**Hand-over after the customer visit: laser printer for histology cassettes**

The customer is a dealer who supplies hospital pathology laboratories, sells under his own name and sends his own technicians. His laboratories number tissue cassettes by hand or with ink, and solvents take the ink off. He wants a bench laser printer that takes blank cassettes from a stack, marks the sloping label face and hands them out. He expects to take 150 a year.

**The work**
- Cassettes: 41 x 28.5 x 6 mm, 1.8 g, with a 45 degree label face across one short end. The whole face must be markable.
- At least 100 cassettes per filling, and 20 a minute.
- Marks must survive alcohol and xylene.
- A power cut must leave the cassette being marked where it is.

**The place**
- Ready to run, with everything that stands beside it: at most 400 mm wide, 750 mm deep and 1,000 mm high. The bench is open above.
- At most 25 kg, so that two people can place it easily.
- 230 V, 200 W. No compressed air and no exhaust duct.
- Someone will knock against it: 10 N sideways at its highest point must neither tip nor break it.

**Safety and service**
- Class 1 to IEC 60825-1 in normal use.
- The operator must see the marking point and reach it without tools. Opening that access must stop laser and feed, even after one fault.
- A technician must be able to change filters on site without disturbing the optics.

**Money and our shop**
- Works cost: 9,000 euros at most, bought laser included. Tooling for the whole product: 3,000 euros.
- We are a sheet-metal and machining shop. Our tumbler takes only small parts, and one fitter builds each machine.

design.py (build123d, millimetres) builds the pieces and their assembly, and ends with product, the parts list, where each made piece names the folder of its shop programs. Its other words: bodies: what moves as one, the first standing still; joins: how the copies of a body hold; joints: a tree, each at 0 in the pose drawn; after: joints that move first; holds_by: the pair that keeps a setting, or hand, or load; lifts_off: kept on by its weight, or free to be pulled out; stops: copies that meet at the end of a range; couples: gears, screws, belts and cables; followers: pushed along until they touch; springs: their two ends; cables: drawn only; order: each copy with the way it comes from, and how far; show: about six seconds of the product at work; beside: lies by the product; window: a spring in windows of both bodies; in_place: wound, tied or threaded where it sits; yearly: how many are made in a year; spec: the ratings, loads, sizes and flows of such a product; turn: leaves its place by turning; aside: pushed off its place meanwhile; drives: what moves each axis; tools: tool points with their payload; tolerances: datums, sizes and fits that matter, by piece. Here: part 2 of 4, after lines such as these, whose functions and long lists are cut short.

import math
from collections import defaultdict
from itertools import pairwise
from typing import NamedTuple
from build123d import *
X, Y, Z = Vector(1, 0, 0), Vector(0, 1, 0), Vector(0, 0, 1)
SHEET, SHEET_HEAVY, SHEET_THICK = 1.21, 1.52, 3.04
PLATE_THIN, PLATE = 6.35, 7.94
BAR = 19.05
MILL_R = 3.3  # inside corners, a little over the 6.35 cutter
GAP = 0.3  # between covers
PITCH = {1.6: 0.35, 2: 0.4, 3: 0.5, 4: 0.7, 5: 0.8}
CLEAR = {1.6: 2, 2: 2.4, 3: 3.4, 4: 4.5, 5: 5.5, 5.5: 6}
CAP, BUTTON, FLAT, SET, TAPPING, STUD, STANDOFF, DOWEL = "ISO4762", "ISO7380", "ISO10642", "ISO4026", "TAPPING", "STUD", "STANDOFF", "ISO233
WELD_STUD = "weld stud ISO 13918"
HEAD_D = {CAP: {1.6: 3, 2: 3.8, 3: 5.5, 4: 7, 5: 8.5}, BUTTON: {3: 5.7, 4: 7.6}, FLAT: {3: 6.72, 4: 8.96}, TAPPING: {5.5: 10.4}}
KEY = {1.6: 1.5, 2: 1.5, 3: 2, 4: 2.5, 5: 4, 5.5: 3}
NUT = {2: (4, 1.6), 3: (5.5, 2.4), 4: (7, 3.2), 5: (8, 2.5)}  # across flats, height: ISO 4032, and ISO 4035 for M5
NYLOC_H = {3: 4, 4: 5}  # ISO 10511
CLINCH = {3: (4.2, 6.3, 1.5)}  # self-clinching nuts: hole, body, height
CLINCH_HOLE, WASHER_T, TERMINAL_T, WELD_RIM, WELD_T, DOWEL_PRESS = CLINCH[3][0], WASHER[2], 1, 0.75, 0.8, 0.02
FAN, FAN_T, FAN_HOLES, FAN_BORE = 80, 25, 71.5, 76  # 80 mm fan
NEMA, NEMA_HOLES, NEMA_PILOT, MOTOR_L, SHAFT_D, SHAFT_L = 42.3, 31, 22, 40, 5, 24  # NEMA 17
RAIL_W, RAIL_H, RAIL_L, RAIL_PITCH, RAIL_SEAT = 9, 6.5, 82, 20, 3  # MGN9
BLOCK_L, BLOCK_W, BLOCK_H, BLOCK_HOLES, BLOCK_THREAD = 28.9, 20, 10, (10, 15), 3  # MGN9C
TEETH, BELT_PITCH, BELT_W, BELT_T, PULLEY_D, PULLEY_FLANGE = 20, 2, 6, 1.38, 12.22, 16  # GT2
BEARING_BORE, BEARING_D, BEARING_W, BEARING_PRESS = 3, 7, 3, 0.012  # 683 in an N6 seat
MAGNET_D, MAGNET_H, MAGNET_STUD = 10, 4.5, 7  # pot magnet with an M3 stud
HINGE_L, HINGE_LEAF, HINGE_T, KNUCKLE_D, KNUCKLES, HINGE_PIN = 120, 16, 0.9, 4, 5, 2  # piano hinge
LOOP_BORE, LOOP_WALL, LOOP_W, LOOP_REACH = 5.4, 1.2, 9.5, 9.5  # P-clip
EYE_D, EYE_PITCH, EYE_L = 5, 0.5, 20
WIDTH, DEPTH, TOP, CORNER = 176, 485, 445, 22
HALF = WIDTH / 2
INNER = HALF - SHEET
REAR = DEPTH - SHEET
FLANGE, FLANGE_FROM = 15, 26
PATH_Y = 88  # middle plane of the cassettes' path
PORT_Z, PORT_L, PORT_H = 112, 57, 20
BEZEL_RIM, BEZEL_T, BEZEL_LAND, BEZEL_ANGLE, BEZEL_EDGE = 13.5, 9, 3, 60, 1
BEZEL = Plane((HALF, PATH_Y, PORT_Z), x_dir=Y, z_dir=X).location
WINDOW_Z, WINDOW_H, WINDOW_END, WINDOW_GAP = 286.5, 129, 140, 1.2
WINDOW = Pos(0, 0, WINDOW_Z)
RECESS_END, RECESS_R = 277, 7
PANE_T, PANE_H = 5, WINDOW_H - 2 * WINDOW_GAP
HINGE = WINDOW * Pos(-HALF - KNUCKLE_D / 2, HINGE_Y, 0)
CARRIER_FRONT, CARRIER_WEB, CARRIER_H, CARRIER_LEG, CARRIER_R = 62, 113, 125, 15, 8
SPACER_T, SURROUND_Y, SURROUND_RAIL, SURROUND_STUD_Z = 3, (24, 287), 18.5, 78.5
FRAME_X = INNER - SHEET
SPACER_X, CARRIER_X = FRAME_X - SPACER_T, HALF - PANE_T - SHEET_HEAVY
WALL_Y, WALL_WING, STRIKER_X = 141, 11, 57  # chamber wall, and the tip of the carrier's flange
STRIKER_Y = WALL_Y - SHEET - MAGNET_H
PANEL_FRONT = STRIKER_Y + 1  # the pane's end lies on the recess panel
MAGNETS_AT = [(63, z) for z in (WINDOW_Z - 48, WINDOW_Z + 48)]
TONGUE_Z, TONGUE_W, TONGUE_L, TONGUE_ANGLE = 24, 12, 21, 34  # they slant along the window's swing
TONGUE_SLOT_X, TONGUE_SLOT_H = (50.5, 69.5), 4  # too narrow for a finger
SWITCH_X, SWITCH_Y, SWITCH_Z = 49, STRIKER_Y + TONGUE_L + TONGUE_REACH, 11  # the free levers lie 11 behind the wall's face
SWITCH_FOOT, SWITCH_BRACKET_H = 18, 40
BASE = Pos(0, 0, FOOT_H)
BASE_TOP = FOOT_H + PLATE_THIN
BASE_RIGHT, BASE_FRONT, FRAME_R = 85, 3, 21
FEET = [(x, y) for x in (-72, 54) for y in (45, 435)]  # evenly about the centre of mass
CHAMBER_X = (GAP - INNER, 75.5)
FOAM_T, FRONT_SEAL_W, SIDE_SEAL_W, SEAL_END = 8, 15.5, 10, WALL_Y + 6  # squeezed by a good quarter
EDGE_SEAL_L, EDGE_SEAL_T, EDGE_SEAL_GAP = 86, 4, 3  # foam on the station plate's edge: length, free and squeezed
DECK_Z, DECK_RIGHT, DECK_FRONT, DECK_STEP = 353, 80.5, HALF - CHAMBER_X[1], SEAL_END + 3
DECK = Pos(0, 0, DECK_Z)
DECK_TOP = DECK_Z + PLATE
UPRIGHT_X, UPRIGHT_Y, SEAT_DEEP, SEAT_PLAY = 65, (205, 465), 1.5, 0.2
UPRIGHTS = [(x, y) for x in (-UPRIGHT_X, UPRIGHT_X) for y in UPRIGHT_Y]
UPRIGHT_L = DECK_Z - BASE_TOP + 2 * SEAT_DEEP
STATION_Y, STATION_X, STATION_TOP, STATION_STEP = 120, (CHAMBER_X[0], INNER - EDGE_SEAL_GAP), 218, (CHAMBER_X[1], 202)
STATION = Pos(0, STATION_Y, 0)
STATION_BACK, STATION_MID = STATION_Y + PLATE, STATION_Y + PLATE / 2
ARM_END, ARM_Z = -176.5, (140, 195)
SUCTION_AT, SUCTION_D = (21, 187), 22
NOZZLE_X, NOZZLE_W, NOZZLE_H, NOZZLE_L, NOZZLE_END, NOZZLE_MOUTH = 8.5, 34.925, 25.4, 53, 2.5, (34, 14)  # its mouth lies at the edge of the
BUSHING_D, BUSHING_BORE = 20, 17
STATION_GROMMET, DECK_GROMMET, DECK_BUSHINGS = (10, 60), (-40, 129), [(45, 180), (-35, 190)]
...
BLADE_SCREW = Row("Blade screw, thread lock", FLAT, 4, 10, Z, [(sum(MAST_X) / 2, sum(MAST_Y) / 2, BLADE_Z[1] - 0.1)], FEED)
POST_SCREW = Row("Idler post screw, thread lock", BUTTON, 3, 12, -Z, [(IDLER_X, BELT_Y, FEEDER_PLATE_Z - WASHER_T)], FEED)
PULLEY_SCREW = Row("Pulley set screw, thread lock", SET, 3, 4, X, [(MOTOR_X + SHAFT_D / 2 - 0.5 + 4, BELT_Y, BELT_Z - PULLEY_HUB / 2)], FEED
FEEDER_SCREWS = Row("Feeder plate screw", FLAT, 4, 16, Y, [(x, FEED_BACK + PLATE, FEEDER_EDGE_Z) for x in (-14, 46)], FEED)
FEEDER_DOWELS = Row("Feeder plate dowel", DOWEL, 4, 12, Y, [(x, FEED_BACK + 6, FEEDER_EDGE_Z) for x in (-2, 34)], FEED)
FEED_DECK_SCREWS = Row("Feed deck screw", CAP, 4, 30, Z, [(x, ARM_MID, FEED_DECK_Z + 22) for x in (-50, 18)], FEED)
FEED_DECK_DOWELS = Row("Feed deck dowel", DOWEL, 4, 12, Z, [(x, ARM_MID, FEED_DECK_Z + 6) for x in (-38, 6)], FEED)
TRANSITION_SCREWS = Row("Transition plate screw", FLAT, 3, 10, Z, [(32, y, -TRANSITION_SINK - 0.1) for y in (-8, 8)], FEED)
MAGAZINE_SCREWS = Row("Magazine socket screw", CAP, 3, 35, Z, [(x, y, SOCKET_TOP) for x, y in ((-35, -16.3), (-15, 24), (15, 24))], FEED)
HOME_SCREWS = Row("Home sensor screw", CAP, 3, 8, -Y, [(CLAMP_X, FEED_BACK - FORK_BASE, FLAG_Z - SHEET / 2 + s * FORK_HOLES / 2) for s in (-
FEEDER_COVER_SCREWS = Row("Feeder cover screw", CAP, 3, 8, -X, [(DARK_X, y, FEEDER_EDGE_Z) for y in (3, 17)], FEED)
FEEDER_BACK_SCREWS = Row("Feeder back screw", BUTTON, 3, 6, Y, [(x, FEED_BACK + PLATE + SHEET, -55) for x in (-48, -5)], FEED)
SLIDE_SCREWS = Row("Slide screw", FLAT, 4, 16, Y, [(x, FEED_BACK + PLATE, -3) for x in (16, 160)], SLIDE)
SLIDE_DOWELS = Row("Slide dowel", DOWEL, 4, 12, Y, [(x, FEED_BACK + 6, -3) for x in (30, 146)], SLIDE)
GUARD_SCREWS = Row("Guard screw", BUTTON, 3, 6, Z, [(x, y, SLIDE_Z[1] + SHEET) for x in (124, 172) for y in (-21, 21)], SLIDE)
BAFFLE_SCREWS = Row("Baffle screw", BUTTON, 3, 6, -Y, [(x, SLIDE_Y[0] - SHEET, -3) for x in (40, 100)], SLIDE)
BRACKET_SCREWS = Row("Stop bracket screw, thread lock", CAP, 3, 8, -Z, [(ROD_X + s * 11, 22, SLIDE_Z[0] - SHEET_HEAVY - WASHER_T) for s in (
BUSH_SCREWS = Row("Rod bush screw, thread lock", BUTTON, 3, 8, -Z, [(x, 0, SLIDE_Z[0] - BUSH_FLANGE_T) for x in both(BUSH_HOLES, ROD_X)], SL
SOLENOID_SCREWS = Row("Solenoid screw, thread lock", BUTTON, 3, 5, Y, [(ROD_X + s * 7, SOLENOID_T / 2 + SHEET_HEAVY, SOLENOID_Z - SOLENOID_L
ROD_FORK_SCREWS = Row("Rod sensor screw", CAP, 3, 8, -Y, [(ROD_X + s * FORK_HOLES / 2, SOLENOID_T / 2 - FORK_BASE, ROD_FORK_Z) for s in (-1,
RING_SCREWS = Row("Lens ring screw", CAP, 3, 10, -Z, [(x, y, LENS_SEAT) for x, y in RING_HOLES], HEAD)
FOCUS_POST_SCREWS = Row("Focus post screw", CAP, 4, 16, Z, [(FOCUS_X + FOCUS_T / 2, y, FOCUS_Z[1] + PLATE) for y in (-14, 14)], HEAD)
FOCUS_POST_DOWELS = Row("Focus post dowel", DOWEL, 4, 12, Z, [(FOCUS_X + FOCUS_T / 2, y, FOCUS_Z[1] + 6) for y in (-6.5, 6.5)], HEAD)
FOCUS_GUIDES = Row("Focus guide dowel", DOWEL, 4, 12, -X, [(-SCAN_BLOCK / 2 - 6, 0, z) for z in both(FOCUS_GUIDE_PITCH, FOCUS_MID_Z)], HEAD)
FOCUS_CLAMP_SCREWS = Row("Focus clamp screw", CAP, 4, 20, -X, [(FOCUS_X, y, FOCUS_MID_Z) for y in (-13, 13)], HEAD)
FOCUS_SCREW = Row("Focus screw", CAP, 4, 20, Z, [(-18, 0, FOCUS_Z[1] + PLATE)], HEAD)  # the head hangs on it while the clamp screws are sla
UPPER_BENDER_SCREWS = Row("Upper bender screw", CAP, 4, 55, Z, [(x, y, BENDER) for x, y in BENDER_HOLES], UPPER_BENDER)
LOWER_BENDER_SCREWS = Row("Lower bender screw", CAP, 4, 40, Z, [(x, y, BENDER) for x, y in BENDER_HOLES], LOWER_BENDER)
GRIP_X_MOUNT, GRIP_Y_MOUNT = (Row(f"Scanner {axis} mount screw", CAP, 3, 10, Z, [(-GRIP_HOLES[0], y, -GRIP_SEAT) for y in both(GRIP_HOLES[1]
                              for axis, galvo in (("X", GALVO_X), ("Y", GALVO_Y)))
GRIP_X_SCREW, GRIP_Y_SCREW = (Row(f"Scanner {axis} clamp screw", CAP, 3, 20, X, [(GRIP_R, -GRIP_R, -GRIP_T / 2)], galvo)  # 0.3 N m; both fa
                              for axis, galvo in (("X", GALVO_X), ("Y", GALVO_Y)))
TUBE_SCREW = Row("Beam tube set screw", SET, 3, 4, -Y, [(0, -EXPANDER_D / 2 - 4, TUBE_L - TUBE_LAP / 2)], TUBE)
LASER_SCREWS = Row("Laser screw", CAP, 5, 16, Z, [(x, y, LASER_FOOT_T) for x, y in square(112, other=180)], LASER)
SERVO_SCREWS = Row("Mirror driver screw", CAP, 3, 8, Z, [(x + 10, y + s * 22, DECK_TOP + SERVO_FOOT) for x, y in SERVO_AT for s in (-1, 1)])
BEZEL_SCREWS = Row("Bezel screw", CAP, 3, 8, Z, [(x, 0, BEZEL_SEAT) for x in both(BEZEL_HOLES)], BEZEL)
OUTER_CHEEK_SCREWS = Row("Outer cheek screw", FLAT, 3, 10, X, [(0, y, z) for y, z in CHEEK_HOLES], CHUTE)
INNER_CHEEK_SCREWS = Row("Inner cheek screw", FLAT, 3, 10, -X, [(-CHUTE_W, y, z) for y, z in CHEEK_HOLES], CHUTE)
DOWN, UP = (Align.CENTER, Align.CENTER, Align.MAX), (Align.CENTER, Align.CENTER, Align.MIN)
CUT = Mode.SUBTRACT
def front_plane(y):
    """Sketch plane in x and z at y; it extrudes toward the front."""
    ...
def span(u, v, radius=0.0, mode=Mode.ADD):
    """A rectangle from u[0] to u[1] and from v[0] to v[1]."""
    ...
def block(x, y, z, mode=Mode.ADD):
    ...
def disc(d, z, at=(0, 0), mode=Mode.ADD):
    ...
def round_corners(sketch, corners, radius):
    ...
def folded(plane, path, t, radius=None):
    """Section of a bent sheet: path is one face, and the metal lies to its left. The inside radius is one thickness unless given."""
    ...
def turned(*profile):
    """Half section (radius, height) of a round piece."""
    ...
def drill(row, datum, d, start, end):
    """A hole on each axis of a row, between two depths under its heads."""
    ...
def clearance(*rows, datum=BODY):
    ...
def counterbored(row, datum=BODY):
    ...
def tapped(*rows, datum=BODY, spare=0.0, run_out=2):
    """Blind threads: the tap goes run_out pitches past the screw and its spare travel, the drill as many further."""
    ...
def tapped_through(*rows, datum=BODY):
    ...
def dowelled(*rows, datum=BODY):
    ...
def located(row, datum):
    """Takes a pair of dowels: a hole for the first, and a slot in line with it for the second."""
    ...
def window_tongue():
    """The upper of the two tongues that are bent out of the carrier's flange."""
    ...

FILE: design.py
def make_window_carrier():
    """Stiffens the pane's free end. Its flange lands on the magnets, and its tongues reach the interlock switches through the chamber wall."""
    face, leg = HALF - PANE_T, CARRIER_H / 2 - CARRIER_LEG
    tongue = window_tongue()
    with BuildPart() as carrier:
        plan = folded(Plane.XY, [(face, CARRIER_FRONT), (face, STRIKER_Y), (STRIKER_X, STRIKER_Y)], SHEET_HEAVY)
        extrude(plan, CARRIER_H / 2, both=True)
        with BuildSketch(Plane.YZ.offset(CARRIER_X)) as opening:
            span((0, CARRIER_FRONT), both(WINDOW_H))
            span((0, CARRIER_WEB), (-leg, leg), CARRIER_R)
            round_corners(opening, [(CARRIER_FRONT, -leg), (CARRIER_FRONT, leg)], CARRIER_R)
        extrude(amount=SHEET_HEAVY, mode=CUT)
        with BuildSketch(front_plane(STRIKER_Y)):  # the notch that the tongues come out of, with their reliefs
            span((0, STRIKER_X + TONGUE_W + 2), both(2 * TONGUE_Z + 5 * SHEET_HEAVY), 0.8)
        extrude(amount=SHEET_HEAVY, mode=CUT)
        add([tongue, mirror(tongue, Plane.XY, mode=Mode.PRIVATE)])
        clearance(CARRIER_SCREWS, datum=WINDOW)
    return carrier.part


def recess_surround(x, opening_end, radius):
    """Outline of the three layers behind the right wall: a rail above and below the window, joined at the rear."""
    with BuildSketch(Plane.YZ.offset(x)) as outline:
        span(SURROUND_Y, both(WINDOW_H + 2 * SURROUND_RAIL), 3)
        span((0, opening_end), both(WINDOW_H), radius, CUT)
    return outline.sketch


def make_window_frame():
    """Stiffens the wall round the recess and carries its studs, so that none marks the outside."""
    with BuildPart() as frame:
        extrude(recess_surround(FRAME_X, RECESS_END, RECESS_R), SHEET)
        clearance(RECESS_STUDS, datum=WINDOW)
    return frame.part


def make_recess_spacer():
    with BuildPart() as spacer:
        extrude(recess_surround(SPACER_X, RECESS_END, RECESS_R), SPACER_T)
        drill(RECESS_STUDS, WINDOW, CLEAR[3], 0, RECESS_STUDS.length)
    return spacer.part


def make_recess_panel():
    with BuildPart() as panel:
        extrude(recess_surround(SPACER_X, PANEL_FRONT, 0.5), -SHEET)
        drill(RECESS_STUDS, WINDOW, CLEAR[3], 0, RECESS_STUDS.length)
    return panel.part


def make_port_bezel():
    flare = (BEZEL_T - BEZEL_LAND) * math.tan(math.radians(BEZEL_ANGLE))
    straight = PORT_L - PORT_H
    with BuildPart() as bezel:
        with BuildSketch():
            SlotOverall(PORT_L + 2 * BEZEL_RIM, PORT_H + 2 * BEZEL_RIM)
        extrude(amount=BEZEL_T)
        chamfer(bezel.edges().group_by(Axis.Z)[-1], BEZEL_EDGE)
        with BuildSketch():
            SlotOverall(PORT_L, PORT_H)
        extrude(amount=BEZEL_T, mode=CUT)
        # funnel
        with BuildSketch(Plane.YZ):
            Polygon((-PORT_H / 2, BEZEL_LAND), (PORT_H / 2, BEZEL_LAND), (PORT_H / 2 + flare, BEZEL_T), (-PORT_H / 2 - flare, BEZEL_T), align=None)
        extrude(amount=straight / 2, both=True, mode=CUT)
        with Locations(*[(x, 0, BEZEL_LAND) for x in both(straight)]):
            Cone(PORT_H / 2, PORT_H / 2 + flare, BEZEL_T - BEZEL_LAND, align=UP, mode=CUT)
        counterbored(BEZEL_SCREWS, BEZEL)
    return bezel.part


# ---------------------------------------------------------------- frame
def upright_seats(plane):
    """Square pockets, with their corners relieved for the bar's sharp edges."""
    side = BAR + SEAT_PLAY
    with BuildSketch(plane) as seats:
        with Locations(*UPRIGHTS):
            Rectangle(side, side)
            with Locations(*square(side - 1.3 * MILL_R)):
                Circle(MILL_R)
    return seats.sketch


def make_base_plate():
    with BuildPart() as base:
        with BuildSketch() as plan:
            span((-INNER, BASE_RIGHT), (BASE_FRONT, REAR))
            round_corners(plan, [(-INNER, BASE_FRONT), (BASE_RIGHT, BASE_FRONT)], FRAME_R)
            with Locations(*FEET):
                Circle(5 / 2, mode=CUT)  # M5
        extrude(amount=PLATE_THIN)
        extrude(upright_seats(Plane.XY.offset(PLATE_THIN)), -SEAT_DEEP, mode=CUT)
        clearance(UPRIGHT_LOWER, STATION_SCREWS, UNIT_SCREWS, datum=BASE)
        located(STATION_DOWELS, BASE)
        dowelled(HOOD_DOWEL, datum=BASE)
        tapped_through(DOOR_SWITCH_SCREWS, EARTH_SCREWS, datum=BASE)
        tapped(SHELL_SIDE, DOOR_SCREWS, REAR_SCREWS, datum=BASE)
    return base.part


def make_optical_deck():
    with BuildPart() as deck:
        with BuildSketch() as plan:  # over the marking chamber its edge leaves room for the hood's seals
            span(both(2 * CHAMBER_X[1]), (DECK_FRONT, REAR), CORNER - DECK_FRONT)
            span((-INNER, CHAMBER_X[1]), (SURROUND_Y[0], REAR))
            span((-INNER, DECK_RIGHT), (DECK_STEP, REAR))
            round_corners(plan, [(-INNER, SURROUND_Y[0]), (DECK_RIGHT, DECK_STEP)], 2)
            with Locations((BEAM_X, PATH_Y)):
                Circle(GALVO_HOLE / 2, mode=CUT)
            with Locations((BEAM_X, DROP_Y)):
                Circle(DROP_D / 2, mode=CUT)
            with Locations((BEAM_X, LASER_Y + LASER_L / 2)):
                RectangleRounded(FINS[0] + 6, FINS[1] + 6, 5, mode=CUT)
            with Locations(DECK_GROMMET, *DECK_BUSHINGS):
                Circle(BUSHING_D / 2, mode=CUT)
        extrude(amount=PLATE)
        extrude(upright_seats(Plane.XY), SEAT_DEEP, mode=CUT)
        clearance(UPRIGHT_UPPER, FOCUS_POST_SCREWS, FOCUS_SCREW, datum=DECK)
        located(FOCUS_POST_DOWELS, DECK)
        tapped_through(UPPER_BENDER_SCREWS, LASER_SCREWS, SERVO_SCREWS, WALL_UPPER, datum=DECK)
        tapped(SHELL_SIDE, DOOR_SCREWS, REAR_SCREWS, datum=DECK)
    return deck.part


UPRIGHT_PLACES = [Pos(x, y, BASE_TOP - SEAT_DEEP) for x, y in UPRIGHTS]


def make_upright():
    datum = UPRIGHT_PLACES[-1]
    with BuildPart() as upright:
        with BuildSketch():
            Rectangle(BAR, BAR)
        extrude(amount=UPRIGHT_L)
        tapped(UPRIGHT_LOWER, UPRIGHT_UPPER, TRAY_SCREWS, datum=datum)
    return upright.part


def make_station_plate():
    """Carries slide and feeder on one face, so that the cassette's path has one datum, and the filters on the other."""
    with BuildPart() as station:
        with BuildSketch(front_plane(PLATE)) as outline:
            span(STATION_X, (BASE_TOP, STATION_STEP[1]))
            span((STATION_X[0], STATION_STEP[0]), (BASE_TOP, STATION_TOP))
            span((ARM_END, 0), ARM_Z)
            round_corners(outline, [STATION_STEP, (STATION_X[0], ARM_Z[0])], MILL_R)
            with Locations((STATION_X[0] - MILL_R, ARM_Z[1])):  # relief beside the feed deck's seat
                Circle(MILL_R, mode=CUT)
            with Locations(SUCTION_AT):
                Circle(SUCTION_D / 2, mode=CUT)
            with Locations(STATION_GROMMET):
                Circle(BUSHING_D / 2, mode=CUT)
            with Locations((MAGAZINE_X + KEY_HOLE_X, FEED_Z + CLAMP_SCREW_Z)):  # the key reaches the belt clamp's screws here
                Circle(KEY_HOLE_D / 2, mode=CUT)
        extrude(amount=PLATE)
        clearance(SLIDE_SCREWS, FEEDER_SCREWS, NOZZLE_SCREWS, datum=STATION)
        dowelled(STATION_DOWELS, FEED_DECK_DOWELS, datum=STATION)
        located(SLIDE_DOWELS, STATION)
        located(FEEDER_DOWELS, STATION)
        tapped_through(FILTER_SCREWS, HOME_SCREWS, FEEDER_BACK_SCREWS, CLIP_SCREWS, datum=STATION)
        tapped(STATION_SCREWS, WALL_LOWER, FEED_DECK_SCREWS, datum=STATION)
    return station.part


def make_chamber_wall():
    """Shuts the marking chamber off from the electrics, and keeps fingers off the window's switches. The side seal bears on its wing."""
    datum, height, (left, right), relief = Pos(0, 0, STATION_TOP), DECK_Z - STATION_TOP, CHAMBER_X, 2.5 * SHEET
    with BuildPart() as wall:
        section = folded(Plane.YZ.offset(left), [(STATION_Y, 0), (WALL_Y, 0), (WALL_Y, height - SHEET), (WALL_Y + FLANGE, height - SHEET)], SHEET)
        extrude(section, right - relief - left)
        block((0, right), (STATION_Y, WALL_Y - relief), (0, SHEET))  # the foot runs on to the seal
        wing = folded(Plane.XY.offset(relief), [(0, WALL_Y - SHEET), (right, WALL_Y - SHEET), (right, WALL_Y + WALL_WING)], SHEET)
        extrude(wing, height - 2 * relief)
        with BuildSketch(front_plane(WALL_Y)):
            with Locations(*[(x, z - STATION_TOP) for x, z in MAGNETS_AT]):
                Circle(CLEAR[3] / 2)
            for z in both(2 * TONGUE_Z, WINDOW_Z - STATION_TOP):
                span(TONGUE_SLOT_X, both(TONGUE_SLOT_H, z), 0.6)
        extrude(amount=SHEET, mode=CUT)
        clearance(WALL_LOWER, WALL_UPPER, SWITCH_STUDS, datum=datum)
    return wall.part


def make_switch_bracket():
    """Holds both window switches behind the chamber wall, between the tongues."""
    with BuildPart() as bracket:
        plan = folded(Plane.XY, [(SWITCH_X - SWITCH_FOOT, WALL_Y), (SWITCH_X, WALL_Y), (SWITCH_X, SWITCH_Y + 4)], SHEET)
        extrude(plan, SWITCH_BRACKET_H / 2, both=True)
        clearance(WINDOW_SWITCH_SCREWS, datum=WINDOW)
        drill(SWITCH_STUDS, WINDOW, CLEAR[3], 0, SWITCH_STUDS.length)
    return bracket.part


def make_front_seal():
    """Glued into the hood round both front corners; the deck's edge presses into it."""
    with BuildPart() as seal:
        with BuildSketch():
            for inset, mode in ((SHEET, Mode.ADD), (SHEET + FRONT_SEAL_W, CUT)):
                span(both(WIDTH - 2 * inset), (inset, DEPTH), CORNER - inset, mode)
            span(both(WIDTH), (SURROUND_Y[0], DEPTH), mode=CUT)
        extrude(amount=FOAM_T)
    return seal.part


def make_side_seal():
    """Stuck on the recess panel: along the deck, down the chamber wall's wing, and forward to the station plate."""
    rail = WINDOW_Z - WINDOW_H / 2
    with BuildPart() as seal:
        with BuildSketch(Plane.YZ.offset(SPACER_X - SHEET)):
            span((SURROUND_Y[0], SEAL_END), (DECK_TOP - SIDE_SEAL_W, DECK_TOP))
            span((SEAL_END - SIDE_SEAL_W, SEAL_END), (rail, DECK_Z))
            span((STATION_Y, SEAL_END), (rail - SURROUND_RAIL, rail))
        extrude(amount=-FOAM_T)
    return seal.part


def make_station_seal():
    """Stuck on the station plate's right edge: one length below the bezel's rear nut, and one above it."""
    with BuildPart() as seal:
        block((STATION_X[1], STATION_X[1] + EDGE_SEAL_T), (STATION_Y, STATION_BACK), (0, EDGE_SEAL_L))
    return seal.part


def make_fume_nozzle():
    """Its mouth spans the label's width, 25 downhill of it; its bore leads through the station plate to the filters."""
    with BuildPart() as nozzle:
        block((NOZZLE_X, NOZZLE_X + NOZZLE_W), (STATION_Y - NOZZLE_L, STATION_Y), both(NOZZLE_H, SUCTION_AT[1]))
        with BuildSketch(front_plane(STATION_Y)):
            with Locations(SUCTION_AT):
                Circle(SUCTION_D / 2)
        extrude(amount=NOZZLE_L - NOZZLE_END, mode=CUT)
        with BuildSketch(Plane.YZ.offset(NOZZLE_X)):
            with Locations((PATH_Y, SUCTION_AT[1])):
                SlotOverall(*NOZZLE_MOUTH)
        extrude(amount=SUCTION_AT[0] - NOZZLE_X, mode=CUT)
        tapped(NOZZLE_SCREWS)
    return nozzle.part


def make_electronics_tray():
    with BuildPart() as tray:
        with BuildSketch(Plane.YZ):
            span((UPRIGHT_Y[0] - BAR / 2, UPRIGHT_Y[1] + BAR / 2), TRAY_Z, 3)
            with Locations(SIDE_FAN):
                Circle(FAN_BORE / 2, mode=CUT)
        extrude(amount=-SHEET_HEAVY)
        clearance(TRAY_SCREWS, SIDE_FAN_SCREWS, BOARD_STANDOFFS, CONTROLLER_STANDOFFS, datum=TRAY)
    return tray.part


def make_filter_housing():
    web, rim = HOUSING_H / 2, HOUSING_H / 2 + SHEET + FILTER_FLANGE
    with BuildPart() as housing:
        section = folded(Plane.YZ, [(0, rim), (0, web), (FILTER_DEEP, web), (FILTER_DEEP, -web), (0, -web), (0, -rim)], SHEET)
        extrude(section, FILTER_W / 2, both=True)
        with BuildSketch(front_plane(FILTER_DEEP)):
            Circle(BLOWER_EYE / 2)
        extrude(amount=-SHEET, mode=CUT)
        clearance(FILTER_SCREWS, BLOWER_STUDS, datum=FILTER)
    return housing.part


def make_filter_drawer():
    """A box that is open toward the gasket: both cartridges stand on its floor, and its roof keeps them from tipping out.
    Its ears stop on the housing, and the service door keeps it in."""
    end, floor, grip, relief, (ear_y, ear_span) = FILTER_W / 2, FILTER_H / 2, GAP - INNER, 1.5 * SHEET, DRAWER_EARS
    with BuildPart() as drawer:
        plan = folded(Plane.XY, [(grip, DRAWER_FRONT + DRAWER_GRIP), (grip, DRAWER_FRONT), (-end, DRAWER_FRONT), (-end, DRAWER_Y), (end, DRAWER_Y), (end, DRAWER_FRONT)], SHEET)
        extrude(plan, floor - relief, both=True)
        section = folded(Plane.YZ, [(DRAWER_FLOOR_FRONT, floor), (DRAWER_Y, floor), (DRAWER_Y, -floor), (DRAWER_FLOOR_FRONT, -floor)], SHEET)
        extrude(section, end - relief, both=True)
        with BuildSketch(Plane.YZ.offset(-end)):
            span(ear_y, both(ear_span), 2)
        extrude(amount=-SHEET)
        with BuildSketch(front_plane(DRAWER_Y)):
            Circle(BLOWER_EYE / 2)
        extrude(amount=-SHEET, mode=CUT)
    return drawer.part


def make_motion_board():
    with BuildPart() as board:
        with BuildSketch():
            Rectangle(BOARD_L, BOARD_W)
            with Locations(*BOARD_HOLES):
                Circle(3.2 / 2, mode=CUT)
        extrude(amount=BOARD_T)
    return board.part


# ---------------------------------------------------------------- feeder
def make_magazine():
    """Its right wall holds back all but the lowest cassette, and its left wall strips the next one off the returning blade."""
    with BuildPart() as magazine:
        with BuildSketch():
            RectangleRounded(MAGAZINE_L, MAGAZINE_W, MAGAZINE_R)
            RectangleRounded(MAGAZINE_L - 2 * MAGAZINE_WALL, MAGAZINE_W - 2 * MAGAZINE_WALL, MAGAZINE_R - MAGAZINE_WALL, mode=CUT)
        extrude(amount=MAGAZINE_TOP - FEED_Z)
        with BuildSketch(Plane.XZ):
            for side, height in ((-1, STRIPPER_H), (1, GATE_H)):
                span((side * LEG_L / 2, side * MAGAZINE_L), (-height, height), LEG_R)
        extrude(amount=MAGAZINE_W, both=True, mode=CUT)
    return magazine.part

def keyed_outline(play=0.0):
    """Plan of the magazine's floor, or with play, of an opening that takes it. The key lets it in one way round only."""
    rear, key_play = (MAGAZINE_W + play) / 2, KEYWAY_PLAY if play else 0
    sides = both(MAGAZINE_KEY[0] + 2 * key_play)
    with BuildSketch() as plan:
        RectangleRounded(MAGAZINE_L + play, MAGAZINE_W + play, MAGAZINE_R)
        span(sides, (0, MAGAZINE_W / 2 + MAGAZINE_KEY[1] + key_play), MAGAZINE_R)
        round_corners(plan, [(x, rear) for x in sides], KEY_ROOT_R if play else KEY_ROOT_R / 2)
    return plan.sketch


def make_magazine_floor():
    """Carries the stack when the magazine is lifted out; the pusher's mast and the sensor work between its ledges."""
    outline = keyed_outline()
    with BuildPart() as floor:
        with BuildSketch():
            add(outline)
            span((-MAGAZINE_L, LEDGE_END), both(LEDGE_GAP), 2, CUT)
        extrude(amount=-LEDGE_T)
    return floor.part


def magazine_holder(x, y, z, radius):
    """A block that the magazine is pushed into, with a lead-in and a keyway."""
    opening = keyed_outline(MAGAZINE_PLAY)
    with BuildPart() as holder:
        with BuildSketch(Plane.XY.offset(z[0])):
            span(x, y, radius)
            add(opening, mode=CUT)
        extrude(amount=z[1] - z[0])
        chamfer(holder.faces().sort_by(Axis.Z)[-1].inner_wires()[0].edges(), LEAD_IN)
    return holder.part


def make_magazine_socket():
    with BuildPart() as socket:
        add(magazine_holder((SOCKET_X, FEED_END), SOCKET_Y, (SOCKET_Z, SOCKET_TOP), SOCKET_R))
        clearance(MAGAZINE_SCREWS, datum=FEED)
    return socket.part


def make_magazine_guide():
    with BuildPart() as guide:
        add(magazine_holder((GUIDE_X, FEED_END + FEED_GAP), both(GUIDE_W), (GUIDE_Z, GUIDE_Z + GUIDE_T), SOCKET_R))
        tapped(GUIDE_SCREWS, datum=FEED)
    return guide.part


def make_feed_deck():
    pocket = keyed_outline(POCKET_PLAY)
    with BuildPart() as deck:
        left, front = DARK_X + SHEET + GAP, SOCKET_Y[0]
        with BuildSketch(Plane.XY.offset(FEED_DECK_Z)) as flange:  # closes the feeder cover
            Polygon((left, GREY_Y[0]), (FEED_END - 10, GREY_Y[0]), (FEED_END, front), (FEED_END, GREY_Y[1]), (left, GREY_Y[1]), align=None)
            round_corners(flange, [(left, GREY_Y[0]), (left, GREY_Y[1]), (FEED_END, GREY_Y[1])], SOCKET_R)
        extrude(amount=DARK_Z[1] - FEED_DECK_Z)
        with BuildSketch(Plane.XY.offset(FEED_DECK_Z)):
            span((SOCKET_X, FEED_END), SOCKET_Y, SOCKET_R)
        extrude(amount=SOCKET_Z - FEED_DECK_Z)
        with BuildSketch(Plane.XY.offset(FEED_DECK_Z)) as nose:  # toward the slide
            span((0, NOSE_END), (front, -front))
            span((0, FEED_END), (front, FEED_BACK))
            round_corners(nose, [(FEED_END, -front)], NOSE_R)
        extrude(amount=NOSE_H - FEED_DECK_Z)
        # channels for cassette and blade, pocket for the magazine, seat of the transition plate, slot for the mast
        with BuildSketch():
            span((0, NOSE_END + PLATE), both(EXIT_W))
            span((BLADE_X[0] - 1, 0), both(BLADE_W + 1), MILL_R)
        extrude(amount=SOCKET_Z, mode=CUT)
        with BuildSketch(Plane.XY.offset(-LEDGE_T)):
            add(pocket)
        extrude(amount=LEDGE_T + SOCKET_Z, mode=CUT)
        with BuildSketch():
            span((TRANSITION_X[0] - 2 * MILL_R, NOSE_END + PLATE), both(EXIT_W), MILL_R)
        extrude(amount=-SHEET_THICK - TRANSITION_SINK, mode=CUT)
        with BuildSketch():
            span((MAST_X[0] - 2.5, MAST_X[1] + FEED_STROKE + 2.5), (MAST_Y[0] - 1, MAST_Y[1] + 1), MILL_R)
            with Locations(MAGAZINE_EYE):
                Circle(EYE_D / 2)  # M5 x 0.5
        extrude(amount=FEED_DECK_Z, mode=CUT)
        disc(EYE_RECESS_D, (FEED_DECK_Z, EYE_NUT_Z), MAGAZINE_EYE, CUT)  # for the sensor's lock nut
        counterbored(FEED_DECK_SCREWS, FEED)
        located(FEED_DECK_DOWELS, FEED)
        tapped(TRANSITION_SCREWS, MAGAZINE_SCREWS, datum=FEED)
    return deck.part


def make_transition_plate():
    with BuildPart() as plate:
        with BuildSketch(Plane.XY.offset(-TRANSITION_SINK)):
            span(TRANSITION_X, both(EXIT_W - 2 * GAP), 0.5)
        extrude(amount=-SHEET_THICK)
        clearance(TRANSITION_SCREWS, datum=FEED)
    return plate.part


def make_feeder_plate():
    with BuildPart() as plate:
        with BuildSketch(Plane.XY.offset(FEEDER_PLATE_Z)):
            span((DARK_X + 2 * SHEET, FEEDER_PLATE_END), (FEEDER_PLATE_FRONT, FEED_BACK), SOCKET_R)
            with Locations((MOTOR_X, BELT_Y)):
                Circle(NEMA_PILOT / 2 + 0.05, mode=CUT)
            with Locations((IDLER_X, BELT_Y)):  # the post is drawn along this slot to tension the belt
                SlotCenterToCenter(TENSION, CLEAR[3], mode=CUT)
            with Locations(*BUFFERS):
                Circle(3 / 2, mode=CUT)  # M3
        extrude(amount=PLATE)
        counterbored(MOTOR_SCREWS, FEED)
        tapped_through(RAIL_SCREWS, datum=FEED)
        tapped(FEEDER_SCREWS, FEEDER_COVER_SCREWS, datum=FEED)
        dowelled(FEEDER_DOWELS, datum=FEED)
    return plate.part


def make_pusher_carrier():
    clamp = both(CLAMP_W, CLAMP_X)
    with BuildPart() as carrier:
        block((MAST_X[0], clamp[1]), (CARRIER_FOOT_Y, MAST_Y[1]), (BLOCK_TOP, BLOCK_TOP + CARRIER_FOOT))
        block(MAST_X, MAST_Y, (BLOCK_TOP, BLADE_Z[0] + BLADE_KEY))
        block(clamp, (CLAMP_FRONT, STRAND_Y), (BLOCK_TOP, CLAMP_TOP))
        block(clamp, (STRAND_Y - BELT_T + BELT_SQUEEZE, STRAND_Y), (BLOCK_TOP, BELT_Z + BELT_W + GAP), CUT)  # the belt lies in this step
        clearance(BLOCK_SCREWS, datum=FEED)
        tapped_through(CLAMP_SCREWS, datum=FEED)
        tapped(BLADE_SCREW, datum=FEED)
    return carrier.part


def make_belt_clamp():
    """Squeezes the belt against the carrier; its upper leg is the flag of the home sensor."""
    with BuildPart() as clamp:
        section = folded(Plane.YZ.offset(CLAMP_X), [(FLAG_END, FLAG_Z), (STRAND_Y, FLAG_Z), (STRAND_Y, BELT_Z)], SHEET)
        extrude(section, CLAMP_W / 2, both=True)
        clearance(CLAMP_SCREWS, datum=FEED)
    return clamp.part


def make_pusher_blade():
    with BuildPart() as blade:
        with BuildSketch(Plane.XY.offset(BLADE_Z[0])):
            span(BLADE_X, both(BLADE_W), 3)
        extrude(amount=BLADE_Z[1] - BLADE_Z[0])
        chamfer(blade.edges().group_by(Axis.Z)[-1], BLADE_EDGE)  # lets the stack ride on and off
        block(BLADE_X, (MAST_Y[0] - 0.05, MAST_Y[1] + 0.05), (BLADE_Z[0], BLADE_Z[0] + BLADE_KEY), CUT)  # keys it to the mast
        clearance(BLADE_SCREW, datum=FEED)
    return blade.part


def make_idler():
    height = IDLER_W + 2 * IDLER_RIM
    with BuildPart() as idler:
        disc(PULLEY_FLANGE, (0, height))
        revolve(turned((PULLEY_D / 2, IDLER_RIM), (PULLEY_FLANGE, IDLER_RIM), (PULLEY_FLANGE, height - IDLER_RIM), (PULLEY_D / 2, height - IDLER_RIM)), mode=CUT)
        disc(IDLER_LIP_D, (0, height), mode=CUT)
        disc(BEARING_D - BEARING_PRESS, (IDLER_LIP, height), mode=CUT)  # seat of two 683 bearings
        chamfer(idler.faces().sort_by(Axis.Z)[-1].inner_wires()[0].edges(), 0.3)
    return idler.part


def make_idler_post():
    clip = POST_GROOVE + CLIP_T + 0.1
    with BuildPart() as post:
        disc(POST_D, (0, POST_BODY))
        disc(POST_COLLAR_D, (0, POST_SEAT))
        disc(BEARING_BORE, (0, POST_GROOVE + 2))
        chamfer(post.edges().sort_by(Axis.Z)[-1], 0.3)
        revolve(turned((CLIP_D / 2, POST_GROOVE), (POST_D, POST_GROOVE), (POST_D, clip), (CLIP_D / 2, clip)), mode=CUT)
        tapped(POST_SCREW, datum=FEED * Pos(IDLER_X, BELT_Y, FEEDER_PLATE_TOP))
    return post.part


def make_feeder_cover():
    with BuildPart() as cover:
        plan = folded(Plane.XY.offset(DARK_Z[0]), [(DARK_X, DARK_Y[1]), (DARK_X, DARK_Y[0]), (FEED_END, DARK_Y[0])], SHEET)
        extrude(plan, DARK_Z[1] - DARK_Z[0])
        clearance(FEEDER_COVER_SCREWS, datum=FEED)
    return cover.part


def make_motor_cover():
    left, relief, rear = DARK_X + SHEET, 2.5 * SHEET, FEED_BACK + PLATE - GAP
    with BuildPart() as cover:
        plan = folded(Plane.XY.offset(GREY_BOTTOM + relief), [(left, GREY_Y[1]), (left, GREY_Y[0]), (FEED_END, GREY_Y[0])], SHEET)
        extrude(plan, FEEDER_PLATE_TOP - GREY_BOTTOM - relief)
        floor = folded(front_plane(rear), [(left, GREY_BOTTOM + FLANGE), (left, GREY_BOTTOM), (FEED_END, GREY_BOTTOM)], SHEET)
        extrude(floor, rear - GREY_Y[0] - relief)
        block((left + relief, FEED_END), (GREY_Y[0], GREY_Y[0] + SHEET), (GREY_BOTTOM, GREY_BOTTOM + relief))  # the front comes down beside the floor
        clearance(FEEDER_COVER_SCREWS, datum=FEED)
    return cover.part


def make_feeder_back():
    """Closes both feeder covers from behind."""
    with BuildPart() as back:
        with BuildSketch(front_plane(FEED_BACK + PLATE)):
            span((DARK_X + 2 * SHEET + GAP, FEED_END), (GREY_BOTTOM, FEED_DECK_Z - GAP), 1)
        extrude(amount=-SHEET)
        clearance(FEEDER_BACK_SCREWS, datum=FEED)
    return back.part


# ---------------------------------------------------------------- slide and stop
def make_slide():
    half, (flare_l, flare_w) = CHANNEL_W / 2, FLARE
    with BuildPart() as slide:
        block(SLIDE_X, SLIDE_Y, SLIDE_Z)
        side = [(SLIDE_X[0], half + flare_w), (SLIDE_X[0] + flare_l, half), (SLIDE_X[1], half)]
        with BuildSketch():
            Polygon(*[(x, -y) for x, y in side], *side[::-1], align=None)
        extrude(amount=SLIDE_Z[1], mode=CUT)
        disc(BUSH_D, SLIDE_Z, (ROD_X, 0), CUT)
        for x in SLIDE_EYES:
            disc(EYE_D, SLIDE_Z, (x, 0), CUT)  # M5 x 0.5
        tapped(SLIDE_SCREWS, GUARD_SCREWS, BAFFLE_SCREWS, BRACKET_SCREWS, BUSH_SCREWS, datum=SLIDE)
        dowelled(SLIDE_DOWELS, datum=SLIDE)
    return slide.part


def make_top_guard():
    """Keeps the cassette from jumping the rod, and shades the port."""
    lip = Vector(GUARD_X[0], SLIDE_Z[1]) + Vector(-GUARD_LIP, 0).rotate(Axis.Z, -GUARD_ANGLE)
    with BuildPart() as guard:
        section = folded(Plane.XZ, [lip, (GUARD_X[0], SLIDE_Z[1]), (GUARD_X[1], SLIDE_Z[1])], SHEET)
        extrude(section, GUARD_W / 2, both=True)
        disc(GUARD_EYE, (0, 2 * SLIDE_Z[1]), (SLIDE_EYES[1], 0), CUT)  # the exit sensor looks through it
        clearance(GUARD_SCREWS, datum=SLIDE)
    return guard.part


def make_beam_baffle():
    """Shades the front vent and the gap under the pane from the label; its top edge is level."""
    (start, end), (low, high) = BAFFLE_X, BAFFLE_Z
    peak = high + (end - start) * math.tan(math.radians(SLOPE))
    with BuildPart() as baffle:
        with BuildSketch(front_plane(SLIDE_Y[0])) as outline:
            Polygon((start, low), (end, low), (end, peak), (start, high), align=None)
            fillet(outline.vertices(), 3)
        extrude(amount=SHEET)
        clearance(BAFFLE_SCREWS, datum=SLIDE)
    return baffle.part


def make_stop_bracket():
    leg = SOLENOID_T / 2
    with BuildPart() as bracket:
        section = folded(Plane.YZ.offset(ROD_X), [(BRACKET_END, SLIDE_Z[0]), (leg, SLIDE_Z[0]), (leg, ROD_FORK_Z - 7)], SHEET_HEAVY)
        extrude(section, BRACKET_W / 2, both=True)
        clearance(SOLENOID_SCREWS, datum=SLIDE)
        drill(BRACKET_SCREWS, SLIDE, BRACKET_HOLE, 0, BRACKET_SCREWS.length)  # wide, to line the solenoid up with the bush
        drill(ROD_FORK_SCREWS, SLIDE, CLINCH_HOLE, 0, ROD_FORK_SCREWS.length)
    return bracket.part


def make_stop_rod():
    with BuildPart() as rod:
        disc(COLLAR_D, (0, COLLAR_T))
        disc(ROD_D, (0, ROD_OUT - COLLAR_Z))
        chamfer(rod.edges().sort_by(Axis.Z)[-1], 0.5)
        disc(3, (0, ROD_THREAD), mode=CUT)  # M3 for the plunger's stud
        disc(3 - PITCH[3], (0, ROD_THREAD + 3 * PITCH[3]), mode=CUT)
    return rod.part


BUSH = SLIDE * Pos(ROD_X, 0, SLIDE_Z[0])


def make_rod_bush():
    with BuildPart() as bush:
        disc(BUSH_D - BUSH_PLAY, (0, BUSH_L))
        chamfer(bush.edges().sort_by(Axis.Z)[-1], 0.4)
        with BuildSketch():
            RectangleRounded(*BUSH_FLANGE, 3)
        extrude(amount=-BUSH_FLANGE_T)
        disc(BUSH_BORE, (-BUSH_FLANGE_T, BUSH_L), mode=CUT)
        clearance(BUSH_SCREWS, datum=BUSH)
    return bush.part


def make_rod_spring():  # the room that its coils take
    with BuildPart() as spring:
        disc(SPRING_D, (0, SPRING_FITTED))
        disc(SPRING_D - 2 * SPRING_WIRE, (0, SPRING_FITTED), mode=CUT)
    return spring.part


# ---------------------------------------------------------------- scan head
def make_lens_ring():
    """The lens screws up against its underside, and stands free for the hand."""
    with BuildPart() as ring:
        disc(RING_D, (LENS_SEAT, RING_TOP))
        disc(RING_SPIGOT - PILOT_PLAY, (RING_TOP, RING_TOP + RING_SPIGOT_H))
        chamfer(ring.edges().sort_by(Axis.Z)[-1], 0.4)
        disc(LENS_THREAD, (LENS_SEAT, RING_TOP + RING_SPIGOT_H), mode=CUT)  # M39 x 1
        clearance(RING_SCREWS, datum=HEAD)
    return ring.part


def make_scan_block():
    """Its reamed bores locate both scanners; a split clamp at the mouth of each holds it."""
    with BuildPart() as scan:
        with BuildSketch(Plane.XY.offset(RING_TOP)):
            span(both(SCAN_BLOCK), (-SCAN_BLOCK / 2, SCAN_REAR), SCAN_R)
        extrude(amount=SCAN_TOP - RING_TOP)
        block((SCAN_STEP_X, SCAN_BLOCK), both(SCAN_BLOCK), (SCAN_TOP - GRIP_T, SCAN_TOP), CUT)  # seat of the upright scanner's clamp
        disc(RING_SPIGOT, (RING_TOP, RING_TOP + RING_SPIGOT_H + GAP), mode=CUT)
        with BuildSketch(Plane.XY.offset(RING_TOP)):  # room for the mirrors
            span(CAVITY_X, both(CAVITY_W), 5.5)
        extrude(amount=SCAN_TOP - GALVO_NOSE - RING_TOP, mode=CUT)
        with Locations(*[HEAD.inverse() * galvo for galvo in (GALVO_X, GALVO_Y)]):
            Cylinder(GALVO_D / 2, GALVO_NOSE + 5, align=DOWN, mode=CUT)
        with BuildSketch(Plane.XZ):
            with Locations((MIRROR_GAP, BEAM_Z)):
                Circle(BEAM_HOLE / 2)
        extrude(amount=SCAN_BLOCK / 2, mode=CUT)
        tapped(RING_SCREWS, FOCUS_CLAMP_SCREWS, LOWER_BENDER_SCREWS, GRIP_X_MOUNT, GRIP_Y_MOUNT, datum=HEAD)
        tapped(FOCUS_SCREW, datum=HEAD, spare=FOCUS_TRAVEL / 2)
        dowelled(FOCUS_GUIDES, datum=HEAD)
    return scan.part


def unslit_clamp():
    with BuildPart() as clamp:
        with BuildSketch() as plan:
            span((-GRIP_FOOT, GRIP_R), (-GRIP_EAR, GRIP_R))
            round_corners(plan, [(GRIP_R, GRIP_R)], GRIP_R)  # the jaw bends here
            round_corners(plan, [(-GRIP_FOOT, GRIP_R), (-GRIP_FOOT, -GRIP_EAR), (GRIP_R, -GRIP_EAR)], 1.5)
            Circle(GALVO_D / 2, mode=CUT)
        extrude(amount=-GRIP_T)
        counterbored(GRIP_X_MOUNT, GALVO_X)
        tapped(GRIP_X_SCREW, datum=GALVO_X)
        drill(GRIP_X_SCREW, GALVO_X, CLEAR[3], 0, GRIP_R)
    return clamp.part


def make_scanner_clamp():
    """Grips a galvanometer's barrel all round, next to its shoulder. One half is screwed to the block, and the other is the jaw.
    With the jaw slack the motor is turned to its zero; the controller's offset takes out the rest."""
    ring = unslit_clamp()
    with BuildPart() as clamp:
        add(ring)
        block(both(GRIP_SLIT), (-GRIP_EAR, 0), (-GRIP_T, 0), CUT)
    return clamp.part


def make_focus_post():
    """Hangs under the deck. The scan block is guided in its middle slot, and clamped through the other two."""
    with BuildPart() as post:
        with BuildSketch(Plane.YZ.offset(FOCUS_X)):
            span(both(FOCUS_W), FOCUS_Z)
            with Locations((0, FOCUS_MID_Z)):
                SlotCenterToCenter(FOCUS_GUIDE_PITCH + FOCUS_TRAVEL, FOCUS_SLOT_W, rotation=90, mode=CUT)
            with Locations(*[(y, z) for _, y, z in FOCUS_CLAMP_SCREWS.points]):
                SlotCenterToCenter(FOCUS_TRAVEL, CLEAR[4], rotation=90, mode=CUT)
        extrude(amount=FOCUS_T)
        tapped(FOCUS_POST_SCREWS, datum=HEAD)
        dowelled(FOCUS_POST_DOWELS, datum=HEAD)
    return post.part


def make_drop_tube():
    """Carries the upper beam bender, and dips into the lower one."""
    with BuildPart() as tube:
        disc(RISER_D, (0, RISER_H))
        disc(DROP_D - PILOT_PLAY, (-DROP_L, 0))
        disc(BENDER_PORT - PILOT_PLAY, (RISER_H, RISER_H + RISER_SPIGOT_H))
        ends = tube.faces().sort_by(Axis.Z)
        chamfer(ends[0].edges() + ends[-1].edges(), 0.5)
        disc(DROP_BORE, (-DROP_L, RISER_H + RISER_SPIGOT_H), mode=CUT)
        clearance(UPPER_BENDER_SCREWS, datum=DROP)
    return tube.part


def make_beam_tube():
    with BuildPart() as tube:
        disc(TUBE_D, (0, TUBE_L))
        disc(TUBE_BORE, (0, TUBE_L), mode=CUT)
        drill(TUBE_SCREW, TUBE, TUBE_SCREW.d, -2, TUBE_SCREW.length + 1)
    return tube.part


# ---------------------------------------------------------------- chute
def cheek(x, height, screws):
    (step_y, step_z) = CHEEK_STEP
    with BuildPart() as side:
        with BuildSketch(Plane.YZ.offset(x)) as outline:
            Polygon((0, 0), (CHUTE_L, 0), (CHUTE_L, height), (step_y, height), CHEEK_STEP, (0, CHEEK_FRONT), align=None)
            round_corners(outline, [(step_y, height), (step_y, step_z)], CHEEK_R)
            round_corners(outline, [(0, CHEEK_FRONT)], CHEEK_NOSE_R)
        extrude(amount=SHEET_THICK)
        clearance(screws, datum=CHUTE)
    return side.part


def make_outer_cheek():
    return cheek(-SHEET_THICK, CHUTE_H, OUTER_CHEEK_SCREWS)


def make_inner_cheek():
    """Lower than the outer one: it passes under the bezel, and the cassettes fly over it."""
    return cheek(-CHUTE_W, CHUTE_INNER_H, INNER_CHEEK_SCREWS)


def make_chute_floor():
    with BuildPart() as floor:
        section = folded(Plane.YZ.offset(-CHUTE_W / 2), [UP_FLOOR * 0.5, KNEE, KNEE + UP_RAMP * RAMP_L], PLATE_THIN, RAMP_R)
        extrude(section, FLOOR_W / 2, both=True)
        tapped(OUTER_CHEEK_SCREWS, INNER_CHEEK_SCREWS, datum=CHUTE)
    return floor.part


def make_chute_back():
    with BuildPart() as back:
        block(both(FLOOR_W, -CHUTE_W / 2), (CHUTE_BACK_Y, CHUTE_BACK_Y + PLATE_THIN), (0, CHUTE_H - 1))
        tapped(OUTER_CHEEK_SCREWS, INNER_CHEEK_SCREWS, datum=CHUTE)
    return back.part


# ---------------------------------------------------------------- bought fasteners
def make_screw(kind, d, length):
    head = HEAD_D.get(kind, {}).get(d)
    top = {CAP: d, BUTTON: 0.55 * d, TAPPING: 0.8 * d}.get(kind, 0)
    with BuildPart() as screw:
        disc(d, (-length, 0))
        chamfer(screw.edges().sort_by(Axis.Z)[0], d / 10)
        if kind == FLAT:
            Cone(d / 2, head / 2, (head - d) / 2, align=DOWN)
        elif head:
            disc(head, (0, top))
            fillet(screw.edges().sort_by(Axis.Z)[-1], top * (0.1 if kind == CAP else 0.75))
        with BuildSketch(Plane.XY.offset(top)):
            RegularPolygon((KEY[d] if head else d / 2) / 2, 6, major_radius=False)
        extrude(amount=-0.4 * d, mode=CUT)
    return screw.part


def make_pin(kind, d, length):
    """Dowels, studs and standoffs."""
    with BuildPart() as pin:
        disc(CLINCH_HOLE if kind == STANDOFF else d, (0, length))
        if kind == STANDOFF:
            disc(d, (0, length), mode=CUT)
        else:
            chamfer(pin.edges().filter_by(GeomType.CIRCLE).sort_by(Axis.Z)[0 if kind == DOWEL else 1:], d / 10)
        if kind == WELD_STUD:
            disc(d + 2 * WELD_RIM, (0, WELD_T))
    return pin.part


def make_nut(d, nyloc=False):
    flats, height = NUT[d]
    with BuildPart() as nut:
        with BuildSketch():
            RegularPolygon(flats / 2, 6, major_radius=False)
        extrude(amount=height)
        if nyloc:
            disc(0.9 * flats, (height, NYLOC_H[d]))
        disc(d, (0, 2 * d), mode=CUT)
    return nut.part


def make_clinch_nut(d):
    hole, body, height = CLINCH[d]
    with BuildPart() as nut:
        disc(body, (0, height))
        disc(hole, (-0.9, 0))
        disc(d, (-0.9, height), mode=CUT)
    return nut.part


def make_ring(bore, d, height):
    """Bearing rings, washers, terminals and the beam tube's seal."""
    with BuildPart() as ring:
        disc(d, (0, height))
        disc(bore, (0, height), mode=CUT)
    return ring.part


def make_e_clip():
    with BuildPart() as clip:
        with BuildSketch():
            Circle(3)
            Circle(CLIP_D / 2, mode=CUT)
            Polygon((0, -0.95), (3, -1.4), (3, 1.4), (0, 0.95), align=None, mode=CUT)
        extrude(amount=CLIP_T)
    return clip.part


def make_o_ring():
    with BuildPart() as ring:
        Torus((ROD_D + O_RING) / 2, O_RING / 2)
    return ring.part


def make_magnet():
    with BuildPart() as magnet:
        disc(MAGNET_D, (0, MAGNET_H))
        disc(3, (-MAGNET_STUD, 0))
    return magnet.part


def make_hinge_leaf(side):
    """side: 1 for the leaf on the wall, which has the pin, and -1 for the leaf on the pane."""
    pitch, face = HINGE_L / KNUCKLES, (KNUCKLE_D / 2 - HINGE_T, KNUCKLE_D / 2)
    with BuildPart() as leaf:
        block(face, (side * (KNUCKLE_D / 2 + GAP), side * HINGE_LEAF), both(HINGE_L))
        for n in range(side < 0, KNUCKLES, 2):
            z = both(pitch - 0.05, (n + 0.5) * pitch - HINGE_L / 2)
            disc(KNUCKLE_D, z)
            block(face, (0, side * HINGE_LEAF), z)
        disc(HINGE_PIN + 0.06 * (side < 0), both(HINGE_L), mode=CUT if side < 0 else Mode.ADD)
        clearance(PANE_SCREWS if side < 0 else HINGE_SCREWS, datum=HINGE)
    return leaf.part


def make_cable_clip():
    """Its screw stands at the origin, and its loop runs along y."""
    radius = LOOP_BORE / 2 + LOOP_WALL
    with BuildPart() as clip:
        with BuildSketch(Plane.XZ):
            span((-LOOP_W / 2, LOOP_REACH), (0, 2 * LOOP_WALL))
            with Locations((LOOP_REACH, radius)):
                Circle(radius)
                Circle(LOOP_BORE / 2, mode=CUT)
        extrude(amount=LOOP_W / 2, both=True)
        disc(CLEAR[3], (0, 2 * LOOP_WALL), mode=CUT)
    return clip.part


def make_rubber_stud(d, height, thread, length):
    """Feet and buffers."""
    with BuildPart() as rubber:
        disc(d, (0, height))
        fillet(rubber.edges().sort_by(Axis.Z)[-1], d / 8)
        disc(thread, (-length, 0))
    return rubber.part


def make_bushing():
    with BuildPart() as bushing:
        disc(BUSHING_D + 3, (0, 1.5))
        disc(BUSHING_D, (-PLATE, 0))
        disc(BUSHING_BORE, (-PLATE, 1.5), mode=CUT)
    return bushing.part


def make_grommet(*holes):  # the slits that the cables are laid in through are left out
    """holes: the place and diameter of each cable."""
    with BuildPart() as grommet:
        disc(BUSHING_D + 3, (0, 1.5))
        disc(BUSHING_D, (-PLATE, 0))
        for column, row, d in holes:
            disc(d + 0.2, (-PLATE, 1.5), (column * LANE_PITCH, row * LANE_PITCH), CUT)
    return grommet.part

# ---------------------------------------------------------------- bought drives and guides
def make_stepper():
    with BuildPart() as motor:
        with BuildSketch() as plan:
            Rectangle(NEMA, NEMA)
            chamfer(plan.vertices(), 4)
        extrude(amount=-MOTOR_L)
        disc(NEMA_PILOT, (0, 2))
        block((NEMA / 2, NEMA / 2 + 6), both(16), (-MOTOR_L, 9 - MOTOR_L))  # socket
        disc(SHAFT_D + 0.06, (4 - MOTOR_L, 2), mode=CUT)
        for at in square(NEMA_HOLES):
            disc(3, (-4.5, 0), at, CUT)
    return motor.part


def make_stepper_shaft():
    with BuildPart() as shaft:
        disc(SHAFT_D, (4.05 - MOTOR_L, SHAFT_L))
        block((SHAFT_D / 2 - 0.5, SHAFT_D), both(SHAFT_D), (SHAFT_L - 15, SHAFT_L), CUT)
    return shaft.part


def make_pulley():
    with BuildPart() as pulley:
        disc(PULLEY_FLANGE, (-PULLEY_HUB, BELT_W + 1.5))
        revolve(turned((PULLEY_D / 2, -0.5), (PULLEY_FLANGE, -0.5), (PULLEY_FLANGE, BELT_W + 0.5), (PULLEY_D / 2, BELT_W + 0.5)), mode=CUT)
        with BuildSketch(Plane.XY.offset(-0.5)):
            with PolarLocations(PULLEY_D / 2 - 0.15, TEETH):
                Circle(0.6)
        extrude(amount=BELT_W + 1, mode=CUT)
        disc(SHAFT_D, (-PULLEY_HUB, BELT_W + 1.5), mode=CUT)
        drill(PULLEY_SCREW, FEED * Pos(MOTOR_X, BELT_Y, BELT_Z), PULLEY_SCREW.d, -3, PULLEY_SCREW.length + 1)
    return pulley.part


def make_belt():  # a plain band without its teeth
    with BuildPart() as belt:
        with BuildSketch():
            SlotCenterToCenter(BELT_SPAN, PULLEY_D + 2 * BELT_T)
            SlotCenterToCenter(BELT_SPAN, PULLEY_D, mode=CUT)
        extrude(amount=BELT_W)
    return belt.part


def rail_section(play):
    with BuildSketch(Plane.YZ) as section:
        span(both(RAIL_W + 2 * play), (0, RAIL_H + play))
        for y in both(RAIL_W):  # raceways
            span(both(1.6 - 2 * play, y), both(1.6 - 2 * play, 4.4), mode=CUT)
    return section.sketch


def make_rail():
    with BuildPart() as rail:
        extrude(rail_section(0), RAIL_L / 2, both=True)
        with Locations((0, 0, RAIL_H)), GridLocations(RAIL_PITCH, 0, 4, 1):
            CounterBoreHole(1.75, 3, RAIL_H - RAIL_SEAT)
    return rail.part


def make_carriage():
    with BuildPart() as carriage:
        block(both(BLOCK_L), both(BLOCK_W), (2, BLOCK_H))
        extrude(rail_section(0.03), BLOCK_L, both=True, mode=CUT)
        for at in square(BLOCK_HOLES[0], other=BLOCK_HOLES[1]):
            disc(3, (BLOCK_H - BLOCK_THREAD, BLOCK_H), at, CUT)
    return carriage.part


SOLENOID = SLIDE * Pos(ROD_X, 0, SOLENOID_Z)


def make_solenoid():
    with BuildPart() as solenoid:
        block(both(SOLENOID_W), both(SOLENOID_T), (-SOLENOID_L, 0))
        block(both(SOLENOID_W - 4), (-SOLENOID_T / 2, SOLENOID_T / 2 - 5), (2 - SOLENOID_L, -2), CUT)
        disc(SOLENOID_T - 1, (2 - SOLENOID_L, -2))  # coil
        disc(PLUNGER_D + 0.1, (SPRING_FITTED - PLUNGER_L - STOP_STROKE, 0), mode=CUT)
        disc(TAIL_D + 0.2, (-SOLENOID_L, 0), mode=CUT)
        drill(SOLENOID_SCREWS, SOLENOID, 3, 0, SOLENOID_SCREWS.length + 1)
    return solenoid.part


def make_plunger():
    with BuildPart() as plunger:
        disc(PLUNGER_D, (SPRING_FITTED - PLUNGER_L, SPRING_FITTED))
        disc(TAIL_D, (-SOLENOID_L - 2, SPRING_FITTED + 5))  # tail for the sensor, M3 stud for the rod
    return plunger.part


def make_galvo():
    with BuildPart() as galvo:
        disc(GALVO_D, (-GALVO_NOSE, 0))
        disc(GALVO_HEAD_D, (0, GALVO_HEAD_L))
        disc(3.06, (-GALVO_NOSE, GALVO_HEAD_L - 4), mode=CUT)
    return galvo.part


def make_galvo_rotor(reach, length):
    """Its mirror's middle lies reach from the motor's shoulder."""
    tip = length / 2 - reach
    with BuildPart() as rotor:
        disc(3, (tip, GALVO_HEAD_L - 4.05))
        disc(5, (tip, -GALVO_NOSE - 1))
        block((-MIRROR_T - 0.02, 0.02), both(MIRROR_W), (tip, tip + MIRROR_GRIP), CUT)
    return rotor.part


def make_mirror(reach, length):
    """The coated face lies on the rotor's axis."""
    with BuildPart() as mirror:
        block((-MIRROR_T, 0), both(MIRROR_W), (-length / 2 - reach, length / 2 - reach + MIRROR_GRIP))
    return mirror.part


# ---------------------------------------------------------------- bought optics, air and electrics
def make_lens():
    with BuildPart() as lens:
        disc(LENS_D, (-LENS_NOSE, LENS_SEAT))
        disc(LENS_THREAD, (LENS_SEAT, LENS_SEAT + LENS_THREAD_L))
        disc(LENS_D - 6, (-LENS_NOSE, 2 - LENS_NOSE), mode=CUT)
        disc(LENS_THREAD - 8, (LENS_SEAT - 3, LENS_SEAT + LENS_THREAD_L), mode=CUT)
    return lens.part


def make_expander():
    with BuildPart() as expander:
        disc(EXPANDER_D, (0, EXPANDER_L))
        disc(EXPANDER_D + 3, (10, 35))  # focusing ring
        disc(EXPANDER_THREAD, (-EXPANDER_THREAD_L, 0))
        disc(EXPANDER_D - 10, (EXPANDER_L - 3, EXPANDER_L), mode=CUT)
    return expander.part


def make_beam_bender():
    """Turns the beam between its lower and its rear port; three fine screws tilt its mirror."""
    cap = Plane((0, (BENDER_BEVEL - BENDER) / 2, BENDER - BENDER_BEVEL / 2), x_dir=X, z_dir=Z - Y)
    with BuildPart() as bender:
        block(both(BENDER), both(BENDER), (0, BENDER))
        chamfer(bender.edges().filter_by(Axis.X).group_by(Axis.Z)[-1].sort_by(Axis.Y)[0], BENDER_BEVEL)
        with BuildSketch(cap):
            Circle(BENDER_BEVEL * 0.65)
        extrude(amount=3)
        with BuildSketch(cap.offset(3)):
            with PolarLocations(BENDER_BEVEL * 0.4, 3, 90):
                Circle(2)
        extrude(amount=3)
        disc(BENDER_PORT, (0, BENDER_PORT_DEEP), mode=CUT)
        with BuildSketch(front_plane(BENDER / 2)):
            with Locations((0, BENDER / 2)):
                Circle(BENDER_PORT / 2)
        extrude(amount=BENDER_PORT_DEEP, mode=CUT)
        for at in BENDER_HOLES:
            disc(CLEAR[4], (0, BENDER), at, CUT)
    return bender.part
